We build radio-controlled 1:14 trucks and hire them out for shows and for teaching crane work. We need a working hydraulic knuckle-boom loader crane for the rear of these trucks, 40 a year.

1. It lifts 0.3 kg anywhere in its working range, out to at least 280 mm from its slewing axis. We hang loads from a small shackle.
2. It sets loads down at any bearing. The main boom works from 25° below level to 65° above. The outer boom folds back at least 140°.
3. The truck supplies oil at 12 bar, 16 bar at its relief valve, through 3 mm hose. It has one valve for each movement, shut in the middle position, and a tank return. No electrics on the crane.
4. Our drivers are learners. They snag loads and pull both boom levers at once. Nothing may burst or bend.
5. Four M3 screws come up through the truck's frame, 61 mm apart across and 85 mm along. The frame's flat top is 61 mm above the ground and may run under the whole mounting.
6. Two stabilisers, worked separately, stand at least 210 mm apart. Either can carry 6 kg. The feet clear the ground by 10 mm on the road and reach 15 mm below it. On the road the crane is no wider than 215 mm.
7. A trailer coupling at the rear takes a drawbar 3 mm wide and 2 mm thick, with an eye for a 3 mm pin, 68 mm above the ground. The trailer swings 90° each way. Coupling needs no tools.
8. Mass 0.85 kg, without the truck's pump and valves.
9. It works outdoors, in showers too. Our technicians change seals with hand tools, using standard sizes.
10. Cost to us: 1,500 euros each, with no special tooling to pay off.

## Design

The pressure is fixed, so force comes only from bore and leverage. I start with the lift axis.

I place the boom pivot 11.5 mm behind the slewing axis, make the inner boom 153.5 mm between pivots, and put the shackle hole 175.5 mm beyond the knuckle. Stretched out, the payload hangs 329 mm from the lift pivot: 2.94 N × 0.329 m = 0.97 N m. The booms add about 0.3 N m, an estimate until they are weighed.

**Two booms that pass each other**

An outer boom in the same plane as the inner one would meet the knuckle cylinder, which lies under the inner boom, long before 140° of fold. I set the outer boom to one side, its centre 37 mm from the inner boom's plane. Its near face is at 27 mm and the outermost pin screws end at 20.8 mm, so they pass with 6.2 mm to spare. The price is a twist of 2.94 N × 37 mm = 0.11 N m. On the knuckle's pivots, 25.5 mm apart, that is only 4 N each.

A cylinder pinned straight to a boom has a lever that falls off as a cosine. Over 162° of fold that leaves at best cos 81°, or 16 % of its peak, at the ends. I therefore drive the knuckle through two long links (28 mm between holes) and two short ones (14 mm). Its lever is 11.5 mm at full fold and 14.4 mm with the booms straight. On the lift axis a direct pin would nearly do, but the same links save drawings and set-ups at 40 cranes a year.

The lift lever is 17.8 mm with the boom level but only 12.4 mm at 30° below level, and that settles the bore. There the load moment is about 1.1 N m, so the cylinder must push 90 N, or about 110 N with friction. A 10 mm bore gives 94 N at 12 bar and fails. A 12 mm bore gives 136 N. The knuckle gets the same bore, so glands, pistons and rod eyes are common. At full fold it mostly has to pull, which gives 112 N × 11.5 mm = 1.3 N m, against 0.52 N m from the payload and a little from the boom.

**A full circle with hoses through it**

A cylinder and crank cannot slew a full circle. I use a rack between two single-acting pistons of 15 mm, turning a pinion on the column's shaft. Module 0.8 with 18 teeth gives a pitch radius of 7.2 mm, so 370° takes 46.5 mm of travel and the drive is 132 mm over its tubes. Module 1 would need 58 mm of travel and longer, heavier tubes. The small tooth is strong enough: at 16 bar the piston pushes 283 N, and 283 / (6 × 0.8 × 0.31) = 190 MPa, which 42CrMo4 at 30 HRC carries: a third of its tensile strength, the usual limit for this formula, is about 310 MPa. Torque at 12 bar is 212 N × 7.2 mm = 1.5 N m.

Four boom hoses must cross this joint. Two by two they need 7.5 mm, so the shaft is bored 8.5 mm, with acetal liners of 8 mm bore at its ends. That leaves 1.95 mm of steel under the tooth roots. The hoses make one loose turn below the drive and are connected at mid-slew. Over at least 275 mm of free length, 185° is 0.7° per millimetre.

The shaft runs in two bronze bushes about 30 mm apart. In lifting, the overturning moment of some 1.2 N m puts 40 N on each; a load snagged at 25 bar, with 5.2 N m, puts about 175 N. An acetal pad behind the rack sets the mesh.

**Learners and snagged loads**

When one boom cylinder overpowers the other, the second one's valve is shut and its oil has nowhere to go. Each of the four boom lines gets a ball relief valve in the bulkhead. So do the two slew lines, which driving off with a snagged load would otherwise overload. A 1.6 mm seat has 2 mm² of area, so a 5 N spring opens it at 25 bar. Holding the payload takes 90 / 113 = 0.8 MPa, or 8 bar, and the pump gives 16 at most, so the valves stay shut in work. At 25 bar a rod pushes 283 N. The worst pin, through the rod eye, then sees 141 N × 16.2 mm / 6.14 mm³ = 370 MPa. Hardened 420 stainless yields at about 850 MPa. The slewing teeth see 190 × 25 / 16 = 297 MPa, and their steel yields at about 700 MPa.

**Base, legs and coupling**

Two aluminium channels lie flat on the frame, with clinch nuts for its four screws. Two of my own joints also need screws through the rails' lower flanges, so those are countersunk 0.05 mm below flush. A square tube crosses on top.

Legs fixed at 210 mm would be 229 mm wide over 19 mm feet, too wide for the road. So each leg hangs on a slide with 32 mm of travel, locked by a screw. Drawn out, the slide still has 43.5 mm inside the beam. A 10 mm bore gives each leg 94 N against the 59 N asked.

At the coupling, a fixed funnel would let the bar swing only about 28°. Mine swivels another 74° each way. A quarter turn of the lever frees the pin, which lifts 10 mm, flush with the jaw's top.

**How forty a year are made**

The cost aim rules out castings and moulds. Rails and beams are sawn stock with drilled holes and, in the cross beam, two milled slots. Booms and column are laser-cut 5052 sheet, 2 and 1.5 mm, TIG-welded on a jig that enters pilot holes, then reamed in line, because welding moves holes. The outer boom is bent to an inside radius of one sheet thickness, where 6061-T6 would crack. Barrels, glands and slew tubes are turned from 6061. Every honed bore ends in an undercut, so that reamer and hone can run out. The boom and leg pistons are brass, and acetal rings keep them off the aluminium; the slew pistons are acetal throughout. Rods and through pins are hardened 420. The links are nickel-plated steel.

I buy O-rings, screws, dowels, clinch nuts, hose and M3 hose fittings: 15 banjos and 16 straight nipples.

**Putting it together**

Cylinders are closed and tested on the bench, the boom barrels at 67.5 bar. The slew unit is built around its rack and its tubes are tested at 37.5 bar, then the column is lowered into mesh and its end play set with one nut and locked with another. Base parts go onto the rails. Then come slides and legs, the lift cylinder with its hoses fed down the shaft, the inner boom, the knuckle cylinder and the outer boom. For service, each gland unscrews with a pin spanner. A pressed rod guide would have to be drawn out before its seal could be changed, so the guides are a hand fit. An M3 set screw through the gland's side, sealed with thread locker, enters a notch in each guide. It is turned in until it touches, then a quarter turn back, so that it doesn't squeeze the guide onto the rod.

**Check against the brief**

1. Reach: met, 320 mm against 280, with a 4 mm hole for the shackle. Payload: to be tested. By calculation the lift cylinder needs about 110 N of its 136 N at the worst angle, but own weight and friction are estimates.
2. Movement: met. 370° of slew, −30° to +75° of lift, 162° of fold, against a full circle, −25° to +65° and 140°. The outer boom can strike the base if it is folded with the inner boom low. Nothing but the driver prevents it. Learners won't always, so pressing it on the base has to be tested with both levers and with each alone, when the shut cylinder can reach 25 bar. Whatever bends must be made stiffer.
3. Supply: met, with a pair of 3 mm lines for each of the five valves, a tank return and no electrics. Burst hoses: missed. There are no holding valves on the cylinders, so a burst hose drops the boom or the propped side of the truck. Plain restrictors in the fittings of the lift cylinder's foot port, both knuckle ports and the legs' head ports must make them sink slowly; their bore has to be found by trial, also with the truck driving off, as a snag must still reach the relief valves.
4. Snagging: to be tested. By calculation the relief valves keep the worst pin to 370 MPa and, when the truck drives off with a snagged load, the slewing teeth to 297 MPa, both under half of yield. The welded booms are to be tested, sideways too: at 25 bar the slew drive holds against 442 N × 7.2 mm = 3.2 N m. All this is at 25 bar. Flow through hoses and restrictors adds to it, so the tests must show that the boom cylinders stay under the 45 bar they are built for. Hose rated for that has still to be chosen.
5. Mounting: met, with nuts at 61 × 85 mm and the rails' flat undersides at 61 mm. The countersinks use 1.71 mm of the 2 mm flange, which is deep; the part behind backs them.
6. Stabilisers: met. 240 mm apart, 94 N each, 13 mm clear and 22 mm below ground, 195 mm wide on the road.
7. Coupling: met for the 3 mm pin, the height of 68 mm and, with the lever, use without tools. About 102° of swing, to be tested with a trailer.
8. Mass: missed. I estimate 0.98 kg, 15 % over, even with aluminium structure and hollow slides. The slew housing, column flange, bulkhead and line block weigh only about 165 g together, so milling hollows into them can't take 130 g out; would you accept 1 kg?
9. Showers: to be tested; the blackened rack and pinion need grease. Seals: met. All are standard O-rings, and the guides that shut the rod seals in have 0.02 to 0.05 mm of play in their seats, so they slide out once their set screws are backed off.
10. Cost: not costed. Quotes for 40 sets, with the welding jig included, must be in before release. Common boom glands, pistons and links, laser-cut sheet, sawn stock and bought fittings help to keep the cost down.

The model below doesn't have the restrictors. No driver gets the crane until it has them and has passed the tests under 1 to 4.

design.py (build123d, millimetres) builds the pieces and their assembly, and ends with product, the parts list, where each made piece names the folder of its shop programs. Part 1 of 3:

FILE: design.py
"""Hydraulic knuckle-boom loader crane for the rear of a 1:14 model truck. Millimetres and degrees."""

from collections import namedtuple
from math import acos, atan2, cos, degrees, hypot, pi, radians, sin, sqrt, tan

from build123d import *


SLEW, LIFT, FOLD, LEG_OUT = -39, -22, -64, 13
SLEW_LIMIT, LIFT_LIMITS, FOLD_LIMITS = 185, (-30, 75), (-162, 0)
BAR, PEAK_BAR, PAYLOAD = 12, 16, 0.3  # working and relief pressure, and kg at the tip
PORT_BAR, RATED_BAR = 25, 45  # at which the relief valve of each boom and slew line opens, and for which the boom cylinders are built

# ---- Shop practice
EDGE = 0.3  # lead-in chamfer
PLAY, PRESS, PIVOT_PRESS = 0.03, 0.04, 0.025  # off a running shaft, on a pressed one, on the small bushes
COARSE = {2.5: 0.45, 3: 0.5, 4: 0.7}
POINT = 0.3  # height of a 118 degree drill point over its diameter
STUD, RELIEF_D, RELIEF = 4.8, 2.3, 1  # M3 stud of rods and eyes
STUD_TAP = 5.5
SPANNER_R, SPANNER_HOLE, SPANNER_DEPTH = 5.3, 1.5, 2  # one pin spanner turns glands and feet
CLINCH_HOLE = 4.2

# ---- Base
RAIL_X, RAIL_Y, RAIL_TOP = (-97, 40), 36, 86
RAIL_H, RAIL_W, RAIL_T = 25, 10, 2
RAIL_LOW = RAIL_TOP - RAIL_H
SCREW_Y = 30  # line of the screws along each rail
TRUCK_X, TRUCK_Y = (-90, -5), 30.5  # clinch nuts for four M3 screws, which come up through the truck's frame
HOSE_HOLE_X, HOSE_HOLE_Z, HOSE_HOLE = -37, 73, 9
BEAM_X, BEAM_L, BEAM, BEAM_T = -41, 152, 20, 1.5
BEAM_Z = RAIL_TOP + BEAM / 2
NUT_BAR_W, NUT_BAR_T, NUT_BAR_L = 10, 5, 68  # lies in the beam and takes its screws
PEG_Y, PEG_OUT, PEG_HOLE = 15, 1.4, 3.2  # two dowels under the nut bar drop into the beam's floor
SLOT_Y, SLOT_W, SLIDE_TRAVEL = 10.5, 3.2, 32
LOCK_Y, BOSS_D, BOSS_H, LOCK_SCREW_L = 71, 7, 4.5, 6
MEMBER_X = 28
MEMBER_SCREW_X = 23  # a countersunk screw through each rail holds the rear member
MEMBER_Z = RAIL_LOW + RAIL_T + BEAM / 2
TIE_L = 2 * (RAIL_Y - RAIL_T) - 0.6  # what lies between the rails' webs
PLATE_X, PLATE_Y, PLATE_T = (-27, 17), 33.5, 3
PLATE_SCREW_X = (-21, 11)
BULKHEAD_X, BULKHEAD, BULKHEAD_PITCH, BULKHEAD_PORTS = -68, 8, 7, 8
SINK_D, SINK_H, SINK_UNDER = 6.72, 1.86, 0.05  # head of ISO 10642 M3, just under flush: the rails lie flat on the truck's frame from end to end
BULKHEAD_Z = RAIL_LOW + RAIL_T + BULKHEAD / 2
BLOCK_T, BLOCK_H, BLOCK_L = 6, 15, 72  # leads each feed hose down to its leg's loop
BLOCK_X = BEAM_X - (BEAM + BLOCK_T) / 2
GALLERY_Z, OUTLET_Y = 11.5, 10

# ---- Port relief valves, over the bulkhead's four boom ports and two slew ports; heights from the ports' axes
VALVE_Y, VALVE_TOP, TANK_Z = (-23.5, 21), 14, 7.2  # the raised middle of the bulkhead, and its gallery to the tank, which takes a long drill
VALVE_SEAT, VALVE_SEAT_Z, VALVE_BALL, VALVE_LIFT = 1.6, 2.5, 3, 0.3  # each seat is coined with a ball
VALVE_SPRING_D, VALVE_WIRE, VALVE_COILS, VALVE_FREE, VALVE_FITTED = 3, 0.4, 5, 7, 5  # 5 N on a seat of 2 mm2
VALVE_SCREW, VALVE_SCREW_L, VALVE_TAP = 4, 4, 5.5  # set against a gauge, and sealed with thread locker

# ---- Trailer coupling: a fixed jaw and a funnel that swivels about the pin. The zero is on the pin's axis, in the middle of the jaw
COUPLING_X, COUPLING_Z, COUPLING_REACH = MEMBER_X + BEAM / 2, 68, 10
COUPLING_PLAN = [(0, 0, 4), (-6.5, 6, 1), (1 - COUPLING_REACH, 6, 1), (1 - COUPLING_REACH, -6, 1), (-6.5, -6, 1)]
COUPLING_LOW, COUPLING_TOP, JAW_H = -6, 12.5, 7
JAW_BACK = -4.5
COUPLING_SCREW_Y, COUPLING_SCREW_Z = 4.2, 7
FUNNEL_W, FUNNEL_BACK, FUNNEL_SWING, TONGUE_R, TONGUE_T = 16, 5, 74, 4.5, 2.5  # the drawbar swings 28 degrees more in the throat
TONGUE_LOW = COUPLING_LOW - TONGUE_T
FUNNEL = [(-TONGUE_R, TONGUE_LOW, 0), (3.2, TONGUE_LOW - 2.2, -2.2), (6.5, -11.3, 1), (16, -14, 1), (14, -9.5, 3), (11.7, -1.5, -2.2), (12, 6.2, 1), (12, 7.5, 1),
          (FUNNEL_BACK + 0.6, 5.6, 0.6), (FUNNEL_BACK, COUPLING_LOW, 0), (-TONGUE_R, COUPLING_LOW, 0)]
THROAT_W, THROAT_X, FLARE, FLARE_L = 10, 6, 30, 11
SWIVEL_SEAT, SWIVEL_D, SWIVEL_COLLAR, SWIVEL_COLLAR_T, DRAG_GAP = 4.5, 6, 8.6, 1, 0.85  # an O-ring in the gap keeps the funnel where it was left
HITCH_D, HITCH_L, HITCH_HEAD, HITCH_HEAD_H, HITCH_LIFT = 3, 19, 5, 6, 10
KEEPER_D, KEEPER_L, KEEPER_Y, KEEPER_Z = 1.5, 12, 1.8, 10.5  # lies in the pin's neck, and lets the pin's flat pass after a quarter turn
NECK_D, NECK_W, FLAT_OVER = 2, 1.7, 0.7
BALL_D, BALL_Z, DIMPLE_D, DIMPLE_DEPTH = 2, 7, 1.5, 0.5  # the detent that keeps the pin locked
SPRING_D, SPRING_WIRE, SPRING_COILS, SPRING_FREE = 1.9, 0.3, 11, 9.3  # 3.5 N on the ball
LEVER_D, LEVER_L, LEVER_KNOB, LEVER_KNOB_L, LEVER_REACH, LEVER_TILT, LEVER_Z = 2, 28, 3.2, 2, 15.5, 12, 3.5

# ---- Slew drive; heights from the housing's underside
HOUSING_Z, HOUSING_D, HOUSING_H, HOUSING_BEVEL = RAIL_TOP + PLATE_T, 35, 35, 7
HOUSING_SCREWS = [(x, y) for x in (-20, 8) for y in (-11.5, 11.5)]
RACK_X, RACK_Z = -13, 20
MODULE, TEETH, PRESSURE_ANGLE, BACKLASH = 0.8, 18, 20, 0.06
PITCH_R = MODULE * TEETH / 2
RACK_L, RACK_W, RACK_H, RACK_GAPS, RACK_BEVEL = 64.5, 10, 6, 23, 0.6
STEM_D, STEM_L, RACK_FLOAT = 3.4, 5, 0.3  # the pistons push on the rack's ends; it floats on their stems, and its pad sets the mesh
CROSS_PIN_D, CROSS_PIN_L, CROSS_PIN_AT = 1.5, 8, 2.3  # lies loose in each stem, and draws the idle piston along
RACK_TIP = -RACK_X - PITCH_R + MODULE
RACK_SHIFT = -PITCH_R * radians(SLEW)
UPPER_D, UPPER_SEAT, UPPER_L = 17, 20, 5
LOWER_D, LOWER_SEAT, LOWER_L, LOWER_COLLAR = 12, 15, 8, 20
CHAMBER_D, PASSAGE, PASSAGE_TOP, PINION_W = 18, 8.5, 11, 6
HOB_ROOM = 8.5  # between teeth and upper journal, for a hob of 32 mm to run out
THRUST_D, THRUST_T, END_PLAY, JOURNAL_PLAY = 30, 1, 0.1, 0.08  # pressing the bushes in takes 0.03 of the journals' play
SPIGOT_D, SPIGOT_L, SPIGOT_FLAT, SPIGOT_FLAT_W = 15, 12, 6.7, 5
NUT_D, NUT_AF, NUT_T, NUT_SPARE = 11, 16, 3, 1  # M11 x 0.5 with thread to spare: one nut sets the end play, the other locks it
LINER_D, LINER_L, LINER_BORE, LINER_PRESS = 13, 6, 8, 0.09  # an acetal liner at each end of the shaft keeps the hoses off its metal
LINER_FLARE, LINER_FLARE_R = 5, 10  # the hoses bend over its trumpet mouth
LINER_NUT_T, LINER_NUT_L = 4, 9  # the lock nut carries the lower liner under its thread
SLEW_PISTON_L, SLEW_BACK, SLEW_UNDERCUT = 5, 1, 1.5  # the ring lies near the piston's back, and so stays out of the bore's undercut
SLEW_PLAY, SPEAR_PLAY = 0.12, 0.3  # round an acetal piston, and round the spear with which it drives the air out of its sump
TUBE_D, TUBE_END, TUBE_NOSE, SLEW_BORE = 19, 66, 7, 15
HOOK_HOLE = 2.5  # for a hook spanner, in the side of the tube
TUBE_THREAD, TUBE_PITCH, TUBE_THREAD_L, TUBE_RELIEF = 18, 1, 7.5, 1.5
ADJUSTER_D, ADJUSTER_PITCH, ADJUSTER_L, ADJUSTER_HEX = 8, 1, 8, 4
PAD_D, PAD_T, PAD_STEM = 6.5, 2, 3
FLANGE_Z, FLANGE_H = HOUSING_Z + HOUSING_H + THRUST_T, 18
EAR_H, EAR_BACK, EAR_GAP = 12, -12, 9

# ---- Column, from the flange's top on the slew axis. Outlines run round circles (x, z, r); a negative r is a hollow
COLUMN_Z, SHEET = FLANGE_Z + FLANGE_H, 2
COLUMN_W = 18  # between the cheeks
BOOM_PIVOT, COLUMN_LINK, FOOT_PIN, CHEEK_SCREW = (-11.5, 98.5), (-20.5, 92.5), (11.5, 8), (0.5, 8)
CHEEK = [(-11.5, 3, 3), (*FOOT_PIN, 8), (16.5, 25.5, -10), (15.5, 75.5, -20), (*BOOM_PIVOT, 7), (-24.8, 104.5, 1)]
WEB_FROM, WEB_L = 18, 61  # it ends above the lift cylinder's lower fitting
WINDOW_AT, WINDOW_L, WINDOW_W = 30, 22, 10  # behind the upper fitting
DOWEL, DOWEL_D, DOWEL_L = (-7.5, 6), 3, 6  # with the foot pin it carries the column's moment

# ---- Inner boom, along the line between its pivots
BOOM_L, BOOM_W = 153.5, 23.5  # between the sides
BOOM_LINK, BOOM_CYLINDER, TIP_LINK, ELBOW_HOLE = (19, -2), (42, 1.5), (153.5, 11.5), (22, 15)
BOOM_SIDE = [(0, 0, 7), (*BOOM_LINK, 5.5), (*BOOM_CYLINDER, 5.5), (95, -95, -100), (124, -14.5, -20), (BOOM_L, 0, 6.5), (*TIP_LINK, 5),
             (146.5, 19.5, 3), (17, 23.5, 4)]
STRIP_FROM, STRIP_L = 1, 127
ELBOW_SEAM, ENGRAVED_W = ((26.5, 23), (30, 4.5)), 0.2  # each side is one plate, and the seam at its elbow is engraved
KEY_HOLES, KEY_HOLE = (27, 92), 5  # over the knuckle cylinder's fittings

# ---- Outer boom, along its length from the knuckle
BRACKET_W, BRACKET_LINK = 18, (26, 6.5)
THIN, BEND_R = 1.5, 2
WRAP_BENDS, WRAP_ANGLES, WRAP_TOP, WRAP_BOTTOM = ((16.2, 17.5), (36.5, 17.5)), (40, 60), 10, (18, 27)
BRACKET_CHEEK = [(0, 0, 5), (15, -7, -8), (31, 7.5, 6), (44, 6.5, 1), (*WRAP_BENDS[1], BEND_R), (*WRAP_BENDS[0], BEND_R)]
OUTER_Y, OUTER_W, OUTER_BELLY, OUTER_SHOULDER = 27, 20, -7, 14
OUTER_FROM, OUTER_TO, OUTER_TIP = -12, 164.5, 184
BELLY_FROM, BELLY_L = 9, 171
SHACKLE_HOLE, SHACKLE_AT = 4, BELLY_L - 4.5  # the load hangs here
ACCESS_D = 6.5  # lets the key reach the far screw of the short links

# ---- Links, pins and spacers
LONG_LINK, LONG_LINK_R, SHORT_LINK, SHORT_LINK_R = 28, 4.3, 14, 5.3
PIN_D, PIN_TAP, PIN_PLAY, WASHER_T = 4, 6.5, 0.2, 0.5
COLUMN_OUT, BOOM_OUT = COLUMN_W / 2 + SHEET, BOOM_W / 2 + SHEET
SHORT_Y = BOOM_OUT + PIN_PLAY  # inner face of the short links
LONG_Y = SHORT_Y + (BOOM_W - BRACKET_W) / 2
LONG_END, SHORT_END, BOOM_END, FOOT_END = (y + PIN_PLAY for y in (LONG_Y + SHEET, SHORT_Y + SHEET, BOOM_OUT, COLUMN_OUT))
STUB_HEAD, STUB_HEAD_H = 7, 2.5
COLLAR_AF, STUB_SPIGOT, STUB_STUD, STUB_TAP = 7, 1.6, 3.9, 4.3  # a dome nut draws each link stub's collar tight on the boom's side
CLIP_SEAT, CLIP_GROOVE, CLIP_LAND = 3.2, 0.65, 1  # groove for DIN 6799 3.2
BUSH_D, BUSH_COLLAR, BUSH_COLLAR_T, SPACER_D = 6, 8, 0.5, 6
SLEEVE_COLLAR = 7  # of the sleeve in the knuckle barrel's tang

# ---- Cylinders, from the pin or the head toward the rod
BOOM_BORE, LEG_BORE, PISTON_L, PISTON_LIP = 12, 10, 6, 0.7
BORE_PLAY, METAL_GAP = 0.05, 0.2  # round a wear ring or a gland's pilot; round a piston's brass and in a gland's lip, which never touch
WEAR_GROOVE, WEAR_DEPTH, WEAR_W, WEAR_SLIT = 2, 0.8, 1.9, 1  # a slit acetal ring guides each piston in its bore
UNDERCUT, UNDERCUT_DEPTH = 2, 0.2  # at the floor of each bore: reamer and hone run out in it
NOSE_D, NOSE_AF, NOSE_L = 5.5, 4.5, 3  # keeps the piston's thread blind, and takes a socket: piston and eye or foot are tightened against each other
RING_GROOVE, RING_DEPTH = 2, 1.25  # for an O-ring of 1.5 cord
SEAL_DEPTH, SEAL_LIP = 0.8, 1.2  # under a gland's O-ring of 1 cord, and outside the rod's seal
FINE_PITCH, GLAND_THREAD, GLAND_SEAT_L = 0.5, 4, 1.5
GLAND_SPIGOT = 6.5  # its pilot enters the bore, and stops the piston 0.8 short of the bore's end
THREAD_OVER, SEAT_OVER = 1, 1.6  # a gland's thread and its ring's seat, over the bore
MOUTH_THREAD = GLAND_THREAD + 0.4
SUMP_D, SUMP_L, PORT_BACK, PORT_SPOT, PORT_SINK, GLAND_PORT = 6, 4, 2.4, 6, 0.5, 3.1  # M3 oil ports
GUIDE_WALL, BOOM_GUIDE_L, LEG_GUIDE_L = 1.5, 10, 6  # a bronze bush guides each rod. It runs in the oil, and shuts the rod's seal in
GUIDE_AF, WAIST_D, WAIST_W, WAIST_FROM = 6.8, 6.6, 2, 1  # two flats lead the oil past a boom rod's guide, from a waist under the port
NOTCH_AT, NOTCH_W, NOTCH_DEPTH, NOTCH_GAP = 2.4, 3.2, 0.65, 0.1  # a set screw in the gland's side enters a notch in the guide, and stops short of its floor
BARREL_D, BARREL_FROM, BARREL_FLOOR, GLAND_L, ROD_D = 16, 5.5, 10.8, 8, 5
TANG_D, TANG_W, TANG_END = 12, 8.8, 4.5
EYE_D, EYE_W, EYE_R, EYE_SEAT = 9, 6, 4.5, 3.3
LIFT_SEAM, SEAM_W, SEAM_DEPTH = 30, 0.4, 0.3  # the ring round the lift barrel
LIFT_STROKE, LIFT_SHUT, KNUCKLE_STROKE, KNUCKLE_SHUT = 31.5, 66.6, 47, 86

# ---- Stabilisers
LEG_Y, LEG_TOP, LEG_D, LEG_HEAD_H, LEG_FLOOR, LEG_STROKE = 88, 91.5, 14, 12, 5.5, 35
LEG_GLAND_L, LEG_ROD_D = 14.5, 4
LEG_SPIGOT, LEG_SPIGOT_L, LEG_NECK, LEG_NECK_W = 7, 6.5, 5.5, 3.2
FOOT_D, FOOT_RIM, FOOT_CONE, FOOT_NECK, FOOT_H = 19, 1.5, 8, 6, 10.5
SLIDE, SLIDE_IN, STOP_SCREW_L = 16.6, 0.5, 5
CHANNEL_W, CHANNEL_TO, CHANNEL_ROOF = 11, 66, 3.3  # the slide straddles the nut bar
STUB_D, STUB_END = 13, 95

# ---- Hoses and their fittings
HOSE_D, BANJO_D, BANJO_H, BANJO_REACH, SLEEVE_D, NIPPLE_L, FITTING_STUD, FITTING_BORE = 3, 5.5, 6, 9, 4, 8, 3, 1.4
LANE, LOOP_R, LOOP_Z, LOOP_ENTRY = 1.6, 13.5, 64.5, 20  # the booms' four hoses lie two by two, and make one loose turn under the slew housing

Bore = namedtuple("Bore", "at along d depth tap tap_depth pitch ream sink", defaults=(0, 0, 0, 0, 0))
UP, DOWN, LEFT, RIGHT = (0, 0, 1), (0, 0, -1), (-1, 0, 0), (1, 0, 0)
SIDES = (-1, 1)
FOOTED = (Align.CENTER, Align.CENTER, Align.MIN)


def tapped(at, along, size, tap_depth, depth=None, pitch=None):
    pitch = pitch or COARSE[size]
    return Bore(at, along, size - pitch, depth or tap_depth + 2 * pitch, size, tap_depth, pitch)


def reamed(at, along, d, depth):
    return Bore(at, along, d - 0.2, depth + 1, ream=d)


def spanner_holes(z, along):
    return [Bore((0, side * SPANNER_R, z), along, SPANNER_HOLE, SPANNER_DEPTH) for side in SIDES]


def hexagon(af):
    return Face(Wire.make_polygon([Vector(af / sqrt(3), 0).rotate(Axis.Z, 60 * k) for k in range(6)]))


def pierced(flat, d, *places):
    """A flat with round holes at (x, y)."""
    return Face(flat.outer_wire(), [*flat.inner_wires(), *(Wire.make_circle(d / 2, Plane((x, y, 0))) for x, y in places)])


def half_section(points):
    """The face that a turned piece is revolved from, through (diameter, z). A third value is the radius of a crown from the point before."""
    edges = []
    for before, (d, z, *crown) in zip([points[-1], *points], points):
        a, b = Vector(before[0] / 2, 0, before[1]), Vector(d / 2, 0, z)
        if crown:
            rise = crown[0] - sqrt(crown[0] ** 2 - (b - a).length ** 2 / 4)
            edges.append(Edge.make_three_point_arc(a, (a + b) / 2 + Vector(0, 1).cross(b - a).normalized() * rise, b))
        elif a != b:
            edges.append(Edge.make_line(a, b))
    return Face(Wire(edges))


def solid_section(outside):
    return half_section([(0, outside[0][1]), *outside, (0, outside[-1][1])])


def ring_section(outside, inside):
    return half_section([*outside, *reversed(inside)])


def round_bar(d, z0, z1, low=EDGE, high=EDGE):
    """A diameter with both ends chamfered, as (diameter, z); negative chamfers open a bore."""
    return [(d - 2 * low, z0), (d, z0 + abs(low))][not low:] + [(d, z1 - abs(high)), (d - 2 * high, z1)][:1 + bool(high)]


def stud(z, way, length=STUD):
    """An M3 stud with its relief, standing on z, in the order of rising z."""
    points = [(RELIEF_D, 0), (RELIEF_D, RELIEF), (3, RELIEF), (3, length - 0.35), (RELIEF_D, length)]
    return [(d, z + way * h) for d, h in points][::way]


def drills(bores):
    """The room that drills, taps and reamers leave."""
    rooms = []
    for b in bores:
        wide, deep = (b.tap, b.tap_depth) if b.tap else (b.ream, b.depth - 0.5) if b.ream else (b.d, 0)
        mouth = [(b.sink, 0), (wide, (b.sink - wide) / 2)] if b.sink else [(wide, 0)]
        step = [(wide, deep), (b.d, deep)] if deep else []
        room = Solid.revolve(half_section([(0, 0), *mouth, *step, (b.d, b.depth), (0, b.depth + POINT * b.d)]), 360, Axis.Z)
        rooms.append(room.moved(Plane(b.at, z_dir=b.along).location))
    return rooms


def tangent(a, b):
    """Where the straight edge from circle a to circle b leaves the one and meets the other."""
    turn = atan2(b[1] - a[1], b[0] - a[0]) - acos((a[2] - b[2]) / hypot(b[0] - a[0], b[1] - a[1]))
    return [Vector(x + r * cos(turn), y + r * sin(turn)) for x, y, r in (a, b)]


def outline(circles):
    """The face inside a line that runs counter-clockwise round circles (x, y, r)."""
    runs = [tangent(a, b) for a, b in zip(circles, [*circles[1:], circles[0]])]
    edges = []
    for before, run in zip([runs[-1], *runs], runs):
        if (run[0] - before[1]).length > 1e-6:
            edges.append(Edge.make_tangent_arc(before[1], before[1] - before[0], run[0]))
        edges.append(Edge.make_line(*run))
    return Face(Wire(edges))


def edge_frame(a, b):
    """On the straight edge from circle a to circle b: x along it, y into the plate."""
    start, end = tangent(a, b)
    return Location(start, degrees(atan2(end.Y - start.Y, end.X - start.X)))


# ================================================================ Base

def rail_bores(side):
    top, level = side * RAIL_H / 2, RAIL_Y - SCREW_Y
    upper = [BLOCK_X, BEAM_X, *PLATE_SCREW_X]
    return [*(Bore((x, top, level), (0, -side, 0), 3.4, RAIL_T + 1) for x in upper),
            *(Bore((x, -top, level), (0, side, 0), 6, RAIL_T + 1) for x in upper),
            *(Bore((x, -top, RAIL_Y - TRUCK_Y), (0, side, 0), CLINCH_HOLE, RAIL_T + 1) for x in TRUCK_X),
            *(Bore((x, -top, level), (0, side, 0), 3.4, RAIL_T + 1, sink=SINK_D + 2 * SINK_UNDER) for x in (BULKHEAD_X, MEMBER_SCREW_X)),
            Bore((HOSE_HOLE_X, side * (HOSE_HOLE_Z - RAIL_LOW) - top, 0), UP, HOSE_HOLE, RAIL_T + 1)]


def make_rail(side):
    with BuildPart() as rail:
        with BuildSketch(Plane.YZ.offset(RAIL_X[0])):
            Rectangle(RAIL_H, RAIL_W, align=(Align.CENTER, Align.MIN))
            with Locations((0, RAIL_T)):
                Rectangle(RAIL_H - 2 * RAIL_T, RAIL_W, align=(Align.CENTER, Align.MIN), mode=Mode.SUBTRACT)
        extrude(amount=RAIL_X[1] - RAIL_X[0])
        add(drills(rail_bores(side)), mode=Mode.SUBTRACT)
    return rail.part


def make_near_rail():
    return make_rail(-1)


def make_far_rail():
    return make_rail(1)


def square_tube(length):
    with BuildPart() as tube:
        with BuildSketch(Plane.XZ):
            Rectangle(BEAM, BEAM)
            Rectangle(BEAM - 2 * BEAM_T, BEAM - 2 * BEAM_T, mode=Mode.SUBTRACT)
        extrude(amount=length / 2, both=True)
    return tube.part


SLOTS = [(side * SLOT_Y, side * (SLOT_Y + SLIDE_TRAVEL)) for side in SIDES]
BEAM_BORES = [*(Bore((0, side * y, -BEAM / 2), UP, d, BEAM_T + 1) for y, d in ((SCREW_Y, 3.4), (PEG_Y, PEG_HOLE)) for side in SIDES),
              *(Bore((-BEAM / 2, side * LOCK_Y, 0), RIGHT, 3.4, BEAM_T + 1) for side in SIDES)]


def make_cross_beam():
    with BuildPart() as beam:
        add(square_tube(BEAM_L))
        with BuildSketch(Plane.XY.offset(BEAM / 2)):
            with Locations(*[(0, sum(ends) / 2) for ends in SLOTS]):
                SlotCenterToCenter(SLIDE_TRAVEL, SLOT_W, rotation=90)
        extrude(amount=-BEAM_T, mode=Mode.SUBTRACT)
        add(drills(BEAM_BORES), mode=Mode.SUBTRACT)
    return beam.part


NUT_BAR_BORES = [*(tapped((0, side * SCREW_Y, 0), UP, 3, NUT_BAR_T + 1) for side in SIDES),
                 *(reamed((0, side * PEG_Y, 0), UP, DOWEL_D, NUT_BAR_T) for side in SIDES)]
LOCK_BOSS = round_bar(BOSS_D, 0, BOSS_H, 0), [tapped((0, 0, BOSS_H), DOWN, 3, BOSS_H + 1)]


def make_nut_bar():
    with BuildPart() as bar:
        Box(NUT_BAR_W, NUT_BAR_L, NUT_BAR_T, align=FOOTED)
        add(drills(NUT_BAR_BORES), mode=Mode.SUBTRACT)
    return bar.part


def make_lock_boss():
    return turned_solid(*LOCK_BOSS)


HITCH_SCREW_Z = COUPLING_Z + COUPLING_SCREW_Z
MEMBER_BORES = [*(Bore((MEMBER_SCREW_X - MEMBER_X, side * SCREW_Y, -BEAM / 2), UP, CLINCH_HOLE, BEAM_T + 1) for side in SIDES),
                *(Bore((way * BEAM / 2, side * COUPLING_SCREW_Y, HITCH_SCREW_Z - MEMBER_Z), (-way, 0, 0), d, BEAM_T + 1)
                  for way, d in ((1, 3.4), (-1, 6)) for side in SIDES)]


def make_rear_member():
    with BuildPart() as member:
        add(square_tube(TIE_L))
        add(drills(MEMBER_BORES), mode=Mode.SUBTRACT)
    return member.part


PLATE_BORES = [*(tapped((x, side * SCREW_Y, PLATE_T), DOWN, 3, PLATE_T + 1) for x in PLATE_SCREW_X for side in SIDES),
               *(Bore((x, y, PLATE_T), DOWN, 3.4, PLATE_T + 1) for x, y in HOUSING_SCREWS)]


def housing_plate_flat():
    with BuildSketch() as flat:
        with Locations((sum(PLATE_X) / 2, 0)):
            RectangleRounded(PLATE_X[1] - PLATE_X[0], 2 * PLATE_Y, 1.5)
        Circle(LOWER_COLLAR / 2 + 0.15, mode=Mode.SUBTRACT)
    return flat.face()


def make_housing_plate():
    with BuildPart() as plate:
        extrude(housing_plate_flat(), PLATE_T)
        add(drills(PLATE_BORES), mode=Mode.SUBTRACT)
    return plate.part


PORT_Y = [(k - (BULKHEAD_PORTS - 1) / 2) * BULKHEAD_PITCH for k in range(BULKHEAD_PORTS)]
VALVE_PORTS = PORT_Y[1:7]
BULKHEAD_BORES = [*(tapped((BULKHEAD / 2, y, 0), LEFT, 3, BULKHEAD + 1) for y in PORT_Y),
                  *(tapped((0, side * SCREW_Y, -BULKHEAD / 2), UP, 3, BULKHEAD + 1) for side in SIDES)]
VALVE_CHAMBER = VALVE_SCREW - COARSE[VALVE_SCREW]
VALVE_ROOM = [(VALVE_SEAT, 0), (VALVE_SEAT, VALVE_SEAT_Z), *round_bar(VALVE_CHAMBER, VALVE_SEAT_Z, VALVE_TOP - VALVE_TAP, 0, 0),
              *round_bar(VALVE_SCREW, VALVE_TOP - VALVE_TAP, VALVE_TOP, 0, 0)]
TANK_PORT = tapped((0, VALVE_Y[0], TANK_Z), (0, 1, 0), 3, 4, VALVE_PORTS[-1] - VALVE_Y[0])
VALVE_BALL_Z = VALVE_SEAT_Z + sqrt(VALVE_BALL ** 2 - VALVE_SEAT ** 2) / 2
VALVE_SPRING_Z = VALVE_BALL_Z + sqrt(VALVE_BALL ** 2 - (VALVE_SPRING_D - 2 * VALVE_WIRE) ** 2) / 2


def make_bulkhead():
    valve_room = Solid.revolve(solid_section(VALVE_ROOM), 360, Axis.Z)
    with BuildPart() as bulkhead:
        Box(BULKHEAD, TIE_L, BULKHEAD)
        with Locations((0, sum(VALVE_Y) / 2, 0)):
            Box(BULKHEAD, VALVE_Y[1] - VALVE_Y[0], VALVE_TOP, align=FOOTED)
        with Locations(*[(0, y, 0) for y in VALVE_PORTS]):
            add(valve_room, mode=Mode.SUBTRACT)
        add(drills([*BULKHEAD_BORES, TANK_PORT]), mode=Mode.SUBTRACT)
    return bulkhead.part


def coil_spring(d, wire, length):
    return turned_ring((round_bar(d, 0, length, 0, 0), round_bar(d - 2 * wire, 0, length, 0, 0)))


def make_relief_spring():
    return coil_spring(VALVE_SPRING_D, VALVE_WIRE, VALVE_FITTED)


BLOCK_BORES = [*(tapped((0, side * BLOCK_L / 2, GALLERY_Z), (0, -side, 0), 3, 4, BLOCK_L / 2 - OUTLET_Y + 2) for side in SIDES),
               *(tapped((0, side * OUTLET_Y, 0), UP, 3, 4, GALLERY_Z) for side in SIDES),
               *(tapped((0, side * SCREW_Y, 0), UP, 3, 4) for side in SIDES)]


def make_line_block():
    with BuildPart() as block:
        Box(BLOCK_T, BLOCK_L, BLOCK_H, align=FOOTED)
        add(drills(BLOCK_BORES), mode=Mode.SUBTRACT)
    return block.part


# ================================================================ Trailer coupling

SWIVEL_L = -JAW_H / 2 - COUPLING_LOW
COUPLING_BORES = [*(tapped((-COUPLING_REACH, side * COUPLING_SCREW_Y, COUPLING_SCREW_Z), RIGHT, 3, 4.3, 5.1) for side in SIDES),
                  Bore((-COUPLING_REACH, KEEPER_Y, KEEPER_Z), RIGHT, KEEPER_D + 0.1, KEEPER_L),
                  Bore((-COUPLING_REACH, 0, BALL_Z), RIGHT, BALL_D + 0.1, COUPLING_REACH),
                  Bore((0, 0, COUPLING_LOW), UP, HITCH_D + 0.1, COUPLING_TOP - COUPLING_LOW + 1), reamed((0, 0, COUPLING_LOW), UP, SWIVEL_SEAT, SWIVEL_L)]


def make_coupling_body():
    with BuildPart() as body:
        extrude(Pos(0, 0, COUPLING_LOW) * outline(COUPLING_PLAN), COUPLING_TOP - COUPLING_LOW, dir=UP)
        with Locations((JAW_BACK, 0, 0)):
            Box(COUPLING_REACH, FUNNEL_W, JAW_H, align=(Align.MIN, Align.CENTER, Align.CENTER), mode=Mode.SUBTRACT)
        add(drills(COUPLING_BORES), mode=Mode.SUBTRACT)
    return body.part


FUNNEL_PLAN = [(FUNNEL_BACK, FUNNEL_W / 2, 0), (0, 0, TONGUE_R), (FUNNEL_BACK, -FUNNEL_W / 2, 0),
               *((FUNNEL_BACK + FUNNEL_W, side * FUNNEL_W / 2, 0) for side in SIDES)]
SWIVEL_BORE = reamed((0, 0, COUPLING_LOW), DOWN, SWIVEL_D, TONGUE_T)


def funnel_profile():
    return Plane.XZ * outline(FUNNEL)


def throat():
    return Plane.YZ.offset(THROAT_X) * outline([(side * (THROAT_W - JAW_H) / 2, 0, JAW_H / 2) for side in SIDES])


def make_coupling_funnel():
    with BuildPart() as funnel:
        extrude(funnel_profile(), FUNNEL_W / 2, both=True)
        extrude(outline(FUNNEL_PLAN), FUNNEL_W, both=True, mode=Mode.INTERSECT)
        extrude(throat(), THROAT_X, dir=LEFT, mode=Mode.SUBTRACT)
        extrude(throat(), FLARE_L, dir=RIGHT, taper=-FLARE, mode=Mode.SUBTRACT)
        add(drills([SWIVEL_BORE]), mode=Mode.SUBTRACT)
    return funnel.part


# The swivel bush carries the funnel and guides the pin's tip. Its zero is the shoulder that meets the jaw.
SWIVEL_JOURNAL = -TONGUE_T - DRAG_GAP
SWIVEL_BUSH = ([*round_bar(SWIVEL_COLLAR, SWIVEL_JOURNAL - SWIVEL_COLLAR_T, SWIVEL_JOURNAL, EDGE, 0), *round_bar(SWIVEL_D - 2 * PLAY, SWIVEL_JOURNAL, 0, 0),
                *round_bar(SWIVEL_SEAT + PIVOT_PRESS, 0, SWIVEL_L, 0)], round_bar(HITCH_D + 0.2, SWIVEL_JOURNAL - SWIVEL_COLLAR_T, SWIVEL_L, 0, 0))


def make_swivel_bush():
    return turned_ring(SWIVEL_BUSH)


NECK_Z = KEEPER_Z - COUPLING_TOP
HITCH_FLAT = NECK_Z - HITCH_LIFT - FLAT_OVER
HITCH_PIN = [*round_bar(HITCH_D, -HITCH_L, NECK_Z - NECK_W / 2, 1, 0), *round_bar(NECK_D, NECK_Z - NECK_W / 2, NECK_Z + NECK_W / 2, 0, 0),
             *round_bar(HITCH_D, NECK_Z + NECK_W / 2, 0, 0, 0), *round_bar(HITCH_HEAD, 0, HITCH_HEAD_H, 0, 0.6)]
LEVER_WAY = Vector(cos(radians(LEVER_TILT)), 0, -sin(radians(LEVER_TILT)))
HITCH_BORES = [Bore(tuple(Vector(0, 0, LEVER_Z) - LEVER_WAY * 3), tuple(LEVER_WAY), LEVER_D + 0.1, 7),
               Bore((-HITCH_D / 2, 0, BALL_Z - COUPLING_TOP), RIGHT, DIMPLE_D, DIMPLE_DEPTH)]
BALL_X = -HITCH_D / 2 - sqrt(BALL_D ** 2 - DIMPLE_D ** 2) / 2
SPRING_L = round(COUPLING_REACH + BALL_X - sqrt(BALL_D ** 2 - (SPRING_D - 2 * SPRING_WIRE) ** 2) / 2, 2)


def make_coupling_pin():
    with BuildPart() as pin:
        revolve(solid_section(HITCH_PIN), Axis.Z)
        with Locations((NECK_D / 2, 0, HITCH_FLAT)):
            Box(HITCH_D, HITCH_D, NECK_Z - HITCH_FLAT, align=(Align.MIN, Align.CENTER, Align.MIN), mode=Mode.SUBTRACT)
        add(drills(HITCH_BORES), mode=Mode.SUBTRACT)
    return pin.part


def make_detent_spring():
    return coil_spring(SPRING_D, SPRING_WIRE, SPRING_L)


def make_coupling_lever():
    with BuildPart() as lever:
        Cylinder(LEVER_D / 2, LEVER_L, align=FOOTED)
        Cylinder(LEVER_KNOB / 2, LEVER_KNOB_L, align=FOOTED)
    return lever.part


# ================================================================ Slew drive

HOUSING_INSIDE = [(LOWER_SEAT + 2 * EDGE, 0), (LOWER_SEAT, EDGE), (LOWER_SEAT, LOWER_L), (CHAMBER_D, LOWER_L), (CHAMBER_D, HOUSING_H - UPPER_L),
                  *round_bar(UPPER_SEAT, HOUSING_H - UPPER_L, HOUSING_H, 0, -EDGE)]
HOUSING_BORES = [tapped((x, y, 0), UP, 3, 6) for x, y in HOUSING_SCREWS]
TUBE_TAP = TUBE_THREAD_L + 1.5
TUBE_BORES = [tapped((RACK_X, side * HOUSING_D / 2, RACK_Z), (0, -side, 0), TUBE_THREAD, TUBE_TAP, HOUSING_D / 2 + 1, TUBE_PITCH) for side in SIDES]
ADJUSTER_BORE = tapped((PLATE_X[0], 0, RACK_Z), RIGHT, ADJUSTER_D, 8.5, pitch=ADJUSTER_PITCH)


def housing_plan():
    r = HOUSING_D / 2
    return outline([(0, 0, r), (PLATE_X[0] + 1, r - 1, 1), (PLATE_X[0] + 1, 1 - r, 1)])


def make_slew_housing():
    with BuildPart() as housing:
        extrude(housing_plan(), HOUSING_H)
        with BuildSketch(Plane.XZ):
            with Locations((PLATE_X[0], HOUSING_H)):
                Rectangle(HOUSING_BEVEL * sqrt(2), HOUSING_BEVEL * sqrt(2), rotation=45)
        extrude(amount=HOUSING_D, both=True, mode=Mode.SUBTRACT)
        revolve(solid_section(HOUSING_INSIDE), Axis.Z, mode=Mode.SUBTRACT)
        add(drills([*TUBE_BORES, ADJUSTER_BORE, *HOUSING_BORES]), mode=Mode.SUBTRACT)
    return housing.part


def turned_ring(profile):
    with BuildPart() as ring:
        revolve(ring_section(*profile), Axis.Z)
    return ring.part


UPPER_BUSH = round_bar(UPPER_SEAT + PRESS, 0, UPPER_L), round_bar(UPPER_D, 0, UPPER_L, -EDGE, -EDGE)
LOWER_BUSH = ([*round_bar(LOWER_COLLAR, -PLATE_T, 0, EDGE, 0), *round_bar(LOWER_SEAT + PRESS, 0, LOWER_L, 0)],
              round_bar(LOWER_D, -PLATE_T, LOWER_L, -EDGE, -EDGE))


def make_upper_bush():
    return turned_ring(UPPER_BUSH)


def make_lower_bush():
    return turned_ring(LOWER_BUSH)


def thrust_washer_flat():
    return Face(Wire.make_circle(THRUST_D / 2), [Wire.make_circle(UPPER_D / 2 + 0.15)])


def make_thrust_washer():
    with BuildPart() as washer:
        extrude(thrust_washer_flat(), THRUST_T)
    return washer.part


# The shaft's zero is the middle of its pinion.
NUT_SEAT = -RACK_Z - PLATE_T - END_PLAY
THREAD_END, LOWER_FROM = NUT_SEAT + NUT_SPARE, NUT_SEAT + NUT_SPARE + RELIEF
SHAFT_LOW, SHAFT_SHOULDER = NUT_SEAT - 2 * NUT_T - 0.5, HOUSING_H + THRUST_T - RACK_Z
SHAFT_TOP, JOURNAL_FROM = SHAFT_SHOULDER + SPIGOT_L, PINION_W / 2 + HOB_ROOM
SHAFT = ([*round_bar(NUT_D, SHAFT_LOW, THREAD_END, 0.4, 0), *round_bar(NUT_D - 0.7, THREAD_END, LOWER_FROM, 0, 0),
          *round_bar(LOWER_D - JOURNAL_PLAY, LOWER_FROM, -PINION_W / 2, 0.5, 0), *round_bar(2 * (PITCH_R + MODULE), -PINION_W / 2, PINION_W / 2, EDGE, 0),
          *round_bar(LOWER_D, PINION_W / 2, JOURNAL_FROM, 0, 0), *round_bar(UPPER_D - JOURNAL_PLAY, JOURNAL_FROM, SHAFT_SHOULDER, 0.5, 0),
          *round_bar(SPIGOT_D + PRESS, SHAFT_SHOULDER, SHAFT_TOP, 0, 0.5)],
         [*round_bar(PASSAGE, SHAFT_LOW, JOURNAL_FROM + 1, -EDGE, 0), *round_bar(PASSAGE_TOP, JOURNAL_FROM + 1 + POINT * (PASSAGE_TOP - PASSAGE), SHAFT_TOP, 0, -EDGE)])


def tooth_gap():
    """The room between two involute teeth, beside the tooth that points along x."""
    base, root, tip = PITCH_R * cos(radians(PRESSURE_ANGLE)), PITCH_R - 1.25 * MODULE, PITCH_R + 1.3 * MODULE
    involute = lambda r: tan(acos(base / r)) - acos(base / r)
    half = lambda r: (pi * MODULE / 2 + BACKLASH) / (2 * PITCH_R) + involute(max(r, base)) - involute(PITCH_R)
    spot = lambda r, side: Vector(r, 0).rotate(Axis.Z, 180 / TEETH + side * degrees(half(r)))
    low, high = ([spot(base + (tip - base) * k / 4, side) for k in range(5)] for side in SIDES)
    return Face(Wire([Edge.make_spline(low), Edge.make_line(low[-1], high[-1]), Edge.make_spline(high),
                      *Wire.make_polygon([high[0], spot(root, 1), spot(root, -1), low[0]], close=False).edges()]))


def make_slew_shaft():
    gap = tooth_gap()
    with BuildPart() as shaft:
        revolve(ring_section(*SHAFT), Axis.Z)
        with BuildSketch():
            with PolarLocations(0, TEETH):
                add(gap)
        extrude(amount=PINION_W / 2, both=True, mode=Mode.SUBTRACT)
        with Locations((-SPIGOT_FLAT, 0, SHAFT_SHOULDER + SPIGOT_L / 2)):
            Box(2, SPIGOT_D, SPIGOT_FLAT_W, align=(Align.MAX, Align.CENTER, Align.CENTER), mode=Mode.SUBTRACT)
    return shaft.part


def make_shaft_nut():
    with BuildPart() as nut:
        with BuildSketch():
            RegularPolygon(NUT_AF / 2, 6, major_radius=False)
            Circle(NUT_D / 2, mode=Mode.SUBTRACT)
        extrude(amount=NUT_T)
    return nut.part


# The liner nut's zero is the face that locks on the shaft nut, and a liner's is its narrow end.
LINER_NUT_SEAT = round_bar(LINER_D, LINER_NUT_T, LINER_NUT_L, 0, -EDGE)
LINER_MOUTH = LINER_BORE + 2 * (LINER_FLARE_R - sqrt(LINER_FLARE_R ** 2 - LINER_FLARE ** 2))
LINER = (round_bar(LINER_D + LINER_PRESS, 0, LINER_L),
         [(LINER_BORE + 2 * EDGE, 0), (LINER_BORE, EDGE), (LINER_BORE, LINER_L - LINER_FLARE, LINER_FLARE_R), (LINER_MOUTH, LINER_L)])


def make_liner_nut():
    with BuildPart() as nut:
        extrude(hexagon(NUT_AF), LINER_NUT_L, dir=UP)
        revolve(solid_section([*round_bar(NUT_D, 0, LINER_NUT_T, 0, 0), *LINER_NUT_SEAT]), Axis.Z, mode=Mode.SUBTRACT)
    return nut.part


def make_hose_liner():
    return turned_ring(LINER)


CROSS_PIN_BORES = [reamed((RACK_TIP - RACK_W, side * (RACK_L / 2 - CROSS_PIN_AT), 0), RIGHT, CROSS_PIN_D, CROSS_PIN_L) for side in SIDES]
RACK_BORES = [*(Bore((0, side * RACK_L / 2, 0), (0, -side, 0), STEM_D + 2 * RACK_FLOAT, STEM_L + 0.5) for side in SIDES), *CROSS_PIN_BORES]


def make_rack():
    lean = tan(radians(PRESSURE_ANGLE))
    mouth, depth = pi * MODULE / 2 + BACKLASH + 2 * MODULE * lean, 2.25 * MODULE
    with BuildPart() as rack:
        with Locations((RACK_TIP - RACK_W / 2, 0)):
            Box(RACK_W, RACK_L, RACK_H)
        chamfer(rack.faces().sort_by(Axis.X)[-1].edges().filter_by(Axis.Y), RACK_BEVEL)
        with BuildSketch():
            with Locations((RACK_TIP - depth / 2, 0)):
                with GridLocations(0, pi * MODULE, 1, RACK_GAPS):
                    Trapezoid(mouth, depth, 90 - PRESSURE_ANGLE, rotation=90)
        extrude(amount=RACK_H / 2, both=True, mode=Mode.SUBTRACT)
        add(drills(RACK_BORES), mode=Mode.SUBTRACT)
    return rack.part


# The slew ports lie underneath. At the end of each stroke the flat crown and its spear leave 45 mm3 unswept, so stroking bleeds the tubes.
SPEAR_END = SLEW_PISTON_L + SUMP_L - SPEAR_PLAY
SLEW_PISTON = [*round_bar(STEM_D, -STEM_L, 0, 0.5, 0), *round_bar(SLEW_BORE - SLEW_PLAY, 0, SLEW_BACK, EDGE, 0),
               *round_bar(SLEW_BORE - 2 * RING_DEPTH, SLEW_BACK, SLEW_BACK + RING_GROOVE, 0, 0),
               *round_bar(SLEW_BORE - SLEW_PLAY, SLEW_BACK + RING_GROOVE, SLEW_PISTON_L, 0), *round_bar(SUMP_D - SPEAR_PLAY, SLEW_PISTON_L, SPEAR_END, 0)]
STEM_BORE = Bore((-STEM_D / 2, 0, -CROSS_PIN_AT), RIGHT, CROSS_PIN_D + 2 * RACK_FLOAT, STEM_D + 1)


def turned_solid(outside, bores=()):
    with BuildPart() as piece:
        revolve(solid_section(outside), Axis.Z)
        if bores:
            add(drills(bores), mode=Mode.SUBTRACT)
    return piece.part


def make_slew_piston():
    return turned_solid(SLEW_PISTON, [STEM_BORE])


def blind_end(bore, floor, undercut=UNDERCUT):
    """The shut end of a honed bore, with its undercut and the sump that the port opens into."""
    return [(SUMP_D, floor - SUMP_L), (SUMP_D, floor), *round_bar(bore + 2 * UNDERCUT_DEPTH, floor, floor + undercut, 0, 0), (bore, floor + undercut)]


def port(radius, z, inner=SUMP_D / 2):
    """An M3 oil port on the side +x, from its seat. On a gland or slew tube, that side is marked with its thread screwed home."""
    return tapped((radius, 0, z), LEFT, 3, radius - inner + 1)


def ported(outside, inside, oil_port, bores=()):
    """A turned body with its bore and a spot-faced port."""
    with BuildPart() as body:
        revolve(solid_section(outside), Axis.Z)
        revolve(solid_section(inside), Axis.Z, mode=Mode.SUBTRACT)
        with BuildSketch(Plane(oil_port.at, z_dir=RIGHT)):
            Circle(PORT_SPOT / 2)
        extrude(amount=2, mode=Mode.SUBTRACT)
        add(drills([oil_port, *bores]), mode=Mode.SUBTRACT)
    return body.part


# The tube's zero is its shut end. It is one piece with its cap
TUBE_L, TUBE_SHOULDER, TUBE_FLOOR = TUBE_END - TUBE_NOSE, TUBE_END - HOUSING_D / 2, 5.5
TUBE_ROOT = TUBE_THREAD - 1.3 * TUBE_PITCH
TUBE_OUTSIDE = [*round_bar(TUBE_D, 0, TUBE_SHOULDER, 0.6, 0), *round_bar(TUBE_ROOT, TUBE_SHOULDER, TUBE_SHOULDER + TUBE_RELIEF, 0, 0),
                *round_bar(TUBE_THREAD, TUBE_SHOULDER + TUBE_RELIEF, TUBE_SHOULDER + TUBE_THREAD_L, 0, 0.65 * TUBE_PITCH), (TUBE_ROOT, TUBE_L)]
TUBE_INSIDE = [*blind_end(SLEW_BORE, TUBE_FLOOR, SLEW_UNDERCUT), (SLEW_BORE, TUBE_L - 0.8), (SLEW_BORE + 0.7, TUBE_L)]
TUBE_PORT = port(TUBE_D / 2 - PORT_SINK, TUBE_FLOOR - PORT_BACK)
HOOK_BORE = Bore((0, TUBE_D / 2, TUBE_FLOOR / 2), (0, -1, 0), HOOK_HOLE, HOOK_HOLE)


def make_slew_tube():
    return ported(TUBE_OUTSIDE, TUBE_INSIDE, TUBE_PORT, [HOOK_BORE])


ADJUSTER = round_bar(ADJUSTER_D, 0, ADJUSTER_L, 0.6, 0.6)
PAD = [*round_bar(ADJUSTER_HEX - 0.1, -PAD_STEM, 0, EDGE, 0), *round_bar(PAD_D, 0, PAD_T, 0)]


def make_pad_adjuster():
    with BuildPart() as adjuster:
        revolve(solid_section(ADJUSTER), Axis.Z)
        with BuildSketch():
            RegularPolygon(ADJUSTER_HEX / 2, 6, major_radius=False)
        extrude(amount=ADJUSTER_L, mode=Mode.SUBTRACT)
    return adjuster.part

def make_rack_pad():
    return turned_solid(PAD)


# The upper liner is pressed in from below until it meets the ears, and the shaft shuts it in.
FLANGE_TOP, LINER_TOP = FLANGE_H + EAR_H, SPIGOT_L + 0.5 + LINER_L
FLANGE = (round_bar(HOUSING_D, 0, FLANGE_TOP, EDGE, 0),
          [*round_bar(SPIGOT_D, 0, SPIGOT_L + 0.5, -EDGE, 0), *round_bar(SPIGOT_D - 0.2, SPIGOT_L + 0.5, SPIGOT_L + 1, 0, 0),
           *round_bar(LINER_D, SPIGOT_L + 1 + POINT * (SPIGOT_D - 0.2 - LINER_D), LINER_TOP, 0, 0), *round_bar(PASSAGE, LINER_TOP, FLANGE_TOP, 0, 0)])
EAR_T = (COLUMN_W - EAR_GAP) / 2
FLANGE_PIN_BORES = [reamed((FOOT_PIN[0], -COLUMN_W / 2, FLANGE_H + FOOT_PIN[1]), (0, 1, 0), PIN_D, COLUMN_W),
                    *(reamed((DOWEL[0], side * COLUMN_W / 2, FLANGE_H + DOWEL[1]), (0, -side, 0), DOWEL_D, EAR_T) for side in SIDES)]
FLANGE_BORES = [*(tapped((CHEEK_SCREW[0], side * COLUMN_W / 2, FLANGE_H + CHEEK_SCREW[1]), (0, -side, 0), 2.5, EAR_T + 1) for side in SIDES),
                tapped((-HOUSING_D / 2, 0, SPIGOT_L / 2), RIGHT, 3, (HOUSING_D - SPIGOT_D) / 2 + 1)]


def make_column_flange():
    with BuildPart() as flange:
        revolve(ring_section(*FLANGE), Axis.Z)
        with BuildSketch(Plane.XY.offset(FLANGE_H)):
            Circle(HOUSING_D)
            with Locations(*[(EAR_BACK, side * (EAR_GAP + EAR_T) / 2) for side in SIDES]):
                Rectangle(HOUSING_D, EAR_T, align=(Align.MIN, Align.CENTER), mode=Mode.SUBTRACT)
        extrude(amount=EAR_H, mode=Mode.SUBTRACT)
        add(drills([*FLANGE_BORES, *FLANGE_PIN_BORES]), mode=Mode.SUBTRACT)
    return flange.part


# ================================================================ Column, booms and links

def pin_holes(*places, d=PIN_D):
    return [reamed((x, y, SHEET), DOWN, d, SHEET) for x, y in places]


def cut_plate(flat, thickness, bores=()):
    with BuildPart() as plate:
        extrude(flat, thickness, dir=UP)
        if bores:
            add(drills(bores), mode=Mode.SUBTRACT)
    return plate.part


def strip_flat(length, width):
    return Face(Wire.make_polygon([(0, -width / 2), (length, -width / 2), (length, width / 2), (0, width / 2)]))


def link_flat(length, radius):
    return outline([(0, 0, radius), (length, 0, radius)])


def cheek_flat():
    return pierced(outline(CHEEK), 2.9, CHEEK_SCREW)


def web_flat():
    window = outline([(WINDOW_AT + side * (WINDOW_L - WINDOW_W) / 2, 0, WINDOW_W / 2) for side in SIDES])
    return Face(strip_flat(WEB_L, COLUMN_W).outer_wire(), [window.outer_wire()])


def boom_top_flat():
    return pierced(strip_flat(STRIP_L, BOOM_W), KEY_HOLE, *((x, 0) for x in KEY_HOLES))


def belly_flat():
    return pierced(strip_flat(BELLY_L, OUTER_W - 2 * THIN), SHACKLE_HOLE, (SHACKLE_AT, 0))


CHEEK_BORES = [*pin_holes(BOOM_PIVOT, COLUMN_LINK, FOOT_PIN), *pin_holes(DOWEL, d=DOWEL_D)]
BOOM_BORES = [*pin_holes((0, 0), (BOOM_L, 0), d=BUSH_D), *pin_holes(BOOM_LINK, BOOM_CYLINDER, TIP_LINK), Bore((*ELBOW_HOLE, SHEET), DOWN, 3, SHEET + 1)]
BRACKET_BORES = pin_holes((0, 0), BRACKET_LINK)
LONG_LINK_BORES, SHORT_LINK_BORES = pin_holes((0, 0), (LONG_LINK, 0)), pin_holes((0, 0), (SHORT_LINK, 0))


def make_column_cheek():
    return cut_plate(cheek_flat(), SHEET, CHEEK_BORES)


def make_column_web():
    return cut_plate(web_flat(), THIN)


def make_boom_side():
    seam = Pos(0, 0, SHEET) * outline([(*end, ENGRAVED_W / 2) for end in ELBOW_SEAM])
    with BuildPart() as side:
        add(cut_plate(outline(BOOM_SIDE), SHEET, BOOM_BORES))
        extrude(seam, SEAM_DEPTH, dir=DOWN, mode=Mode.SUBTRACT)
    return side.part


def make_boom_top():
    return cut_plate(boom_top_flat(), THIN)


def make_bracket_cheek():
    return cut_plate(outline(BRACKET_CHEEK), SHEET, BRACKET_BORES)


def make_belly_strip():
    return cut_plate(belly_flat(), THIN)


def make_long_link():
    return cut_plate(link_flat(LONG_LINK, LONG_LINK_R), SHEET, LONG_LINK_BORES)


def make_short_link():
    return cut_plate(link_flat(SHORT_LINK, SHORT_LINK_R), SHEET, SHORT_LINK_BORES)


# The wrap's far edge follows the outer boom: straight on its side, then up its roof.
WRAP_NEAR = -BRACKET_W / 2 - SHEET
WRAP_FAR = OUTER_Y + WRAP_BENDS[1][1] + BEND_R * cos(radians(WRAP_ANGLES[1])) - OUTER_SHOULDER
WRAP_FRONT = WRAP_BENDS[1][0] - WRAP_BENDS[0][0]


def wrap_flange(k):
    """Corners (distance from the bend, y) of the top (0) or bottom (1) flange."""
    angle = radians(WRAP_ANGLES[k])
    near, far = WRAP_BOTTOM if k else (WRAP_TOP, WRAP_TOP)
    shoulder = (WRAP_BENDS[k][1] + BEND_R * cos(angle) - OUTER_SHOULDER) / sin(angle)
    return [(0, WRAP_NEAR), (near, WRAP_NEAR), (far, OUTER_Y), (shoulder, OUTER_Y), (0, WRAP_FAR)]


def make_bracket_wrap():
    with BuildPart() as wrap:
        with Locations((WRAP_BENDS[0][0], WRAP_NEAR, WRAP_BENDS[0][1] + BEND_R)):
            Box(WRAP_FRONT, WRAP_FAR - WRAP_NEAR, THIN, align=Align.MIN)
        for k, way in enumerate(SIDES):
            x, z = WRAP_BENDS[k]
            hinge, turn = Axis((x, 0, z), (0, way, 0)), WRAP_ANGLES[k]
            edge = [(x, y, z + BEND_R + t) for y, t in ((WRAP_NEAR, 0), (WRAP_FAR, 0), (WRAP_FAR, THIN), (WRAP_NEAR, THIN))]
            revolve(Face(Wire.make_polygon(edge)), hinge, turn)
            flange = Face(Wire.make_polygon([(x + way * s, y, z + BEND_R) for s, y in wrap_flange(k)]))
            extrude(flange.rotate(hinge, turn), THIN, dir=Vector(UP).rotate(Axis((0, 0, 0), hinge.direction), turn))
    return wrap.part


# The outer boom's zero is on its shoulders, midway between its sides. Its roof is bent 45, 90 and 45 degrees.
OUTER_R = 2 * THIN
SHOULDER_FLAT = -OUTER_R * tan(radians(22.5))
OUTER_DEPTH = OUTER_SHOULDER - OUTER_BELLY
SLANT, ACCESS = OUTER_TIP - OUTER_TO, (BRACKET_LINK[0], BRACKET_LINK[1] - OUTER_SHOULDER)
OUTER_SIDE = [(OUTER_FROM, SHOULDER_FLAT), (OUTER_FROM, SLANT - OUTER_DEPTH - 1.5), (OUTER_FROM + SLANT - 1.5, -OUTER_DEPTH),
              (OUTER_TIP, -OUTER_DEPTH), (OUTER_TIP, 1.5 - OUTER_DEPTH), (OUTER_TO, SLANT - OUTER_DEPTH - 1.5), (OUTER_TO, SHOULDER_FLAT)]


def make_outer_boom():
    half = OUTER_W / 2
    with BuildPart() as boom:
        with BuildSketch(Plane.YZ.offset(OUTER_FROM)):
            for inset, mode in ((0, Mode.ADD), (THIN, Mode.SUBTRACT)):
                r, x = OUTER_R - inset, half - OUTER_R
                add(outline([(half - inset, -2 * OUTER_DEPTH, 0), (x, SHOULDER_FLAT, r), (0, SHOULDER_FLAT + x, r), (-x, SHOULDER_FLAT, r),
                             (inset - half, -2 * OUTER_DEPTH, 0)]), mode=mode)
        extrude(amount=OUTER_TIP - OUTER_FROM)
        with BuildSketch(Plane.XZ):
            Polygon(*OUTER_SIDE, (OUTER_TO, half), (OUTER_FROM, half), align=None)
            with Locations(ACCESS):
                Circle(ACCESS_D / 2, mode=Mode.SUBTRACT)
        extrude(amount=OUTER_W, both=True, mode=Mode.INTERSECT)
    return boom.part


# ================================================================ Pins, bushes and spacers

def pin_profile(end):
    return round_bar(PIN_D - PLAY, -end, end), [tapped((0, 0, side * end), (0, 0, -side), 2.5, PIN_TAP) for side in SIDES]


def spacer_profile(length):
    return round_bar(SPACER_D, 0, length, 0.2, 0.2), round_bar(PIN_D + 0.1, 0, length, 0, 0)


# Short pins leave room for the rod between them. A knuckle stub's zero is under its head, a link stub's under its collar.
DOMED_HEAD = [(STUB_HEAD - 3.6, -STUB_HEAD_H), (STUB_HEAD, 1.8 - STUB_HEAD_H, 1.8), (STUB_HEAD, 0)]
CLIP_FROM = BOOM_END - BRACKET_W / 2
LINK_STUB_L, COLLAR_L, KNUCKLE_STUB_L = LONG_END - BOOM_OUT, LONG_Y - BOOM_OUT - PIN_PLAY / 2, CLIP_FROM + CLIP_GROOVE + CLIP_LAND
LINK_STUB = ([*stud(-STUB_SPIGOT, -1, STUB_STUD), *round_bar(PIN_D - PLAY, -STUB_SPIGOT, 0, 0.2, 0), *round_bar(COLLAR_AF + 1.2, 0, COLLAR_L, 0.5, 0.5),
              *round_bar(PIN_D - PLAY, COLLAR_L, LINK_STUB_L, 0)], [tapped((0, 0, LINK_STUB_L), DOWN, 2.5, STUB_TAP)])
KNUCKLE_STUB = [*DOMED_HEAD, *round_bar(PIN_D - PLAY, 0, CLIP_FROM, 0, 0), *round_bar(CLIP_SEAT, CLIP_FROM, CLIP_FROM + CLIP_GROOVE, 0, 0),
                *round_bar(PIN_D - PLAY, CLIP_FROM + CLIP_GROOVE, KNUCKLE_STUB_L, 0)]
EYE_SPACER, SLEEVE_END = SHORT_Y - EYE_W / 2 - PIN_PLAY, (BOOM_W - TANG_W) / 2 - PIN_PLAY
COLUMN_SPACER, LINK_SPACER = (y - COLUMN_OUT - PIN_PLAY for y in (LONG_Y, SHORT_Y))
PIVOT_BUSH = ([*round_bar(BUSH_COLLAR, -BUSH_COLLAR_T, 0, EDGE, 0), *round_bar(BUSH_D + PIVOT_PRESS, 0, SHEET, 0)],
              round_bar(PIN_D, -BUSH_COLLAR_T, SHEET, 0, 0))
TANG_SLEEVE = ([*round_bar(SLEEVE_COLLAR, -SLEEVE_END, 0, EDGE, 0), *round_bar(BUSH_D + PIVOT_PRESS, 0, TANG_W, 0, 0),
                *round_bar(BUSH_D - 0.2, TANG_W + 0.5, TANG_W + SLEEVE_END, 0)], round_bar(PIN_D, -SLEEVE_END, TANG_W + SLEEVE_END, 0, 0))


def make_long_pin():
    return turned_solid(*pin_profile(LONG_END))


def make_short_link_pin():
    return turned_solid(*pin_profile(SHORT_END))


def make_boom_pin():
    return turned_solid(*pin_profile(BOOM_END))


def make_foot_pin():
    return turned_solid(*pin_profile(FOOT_END))
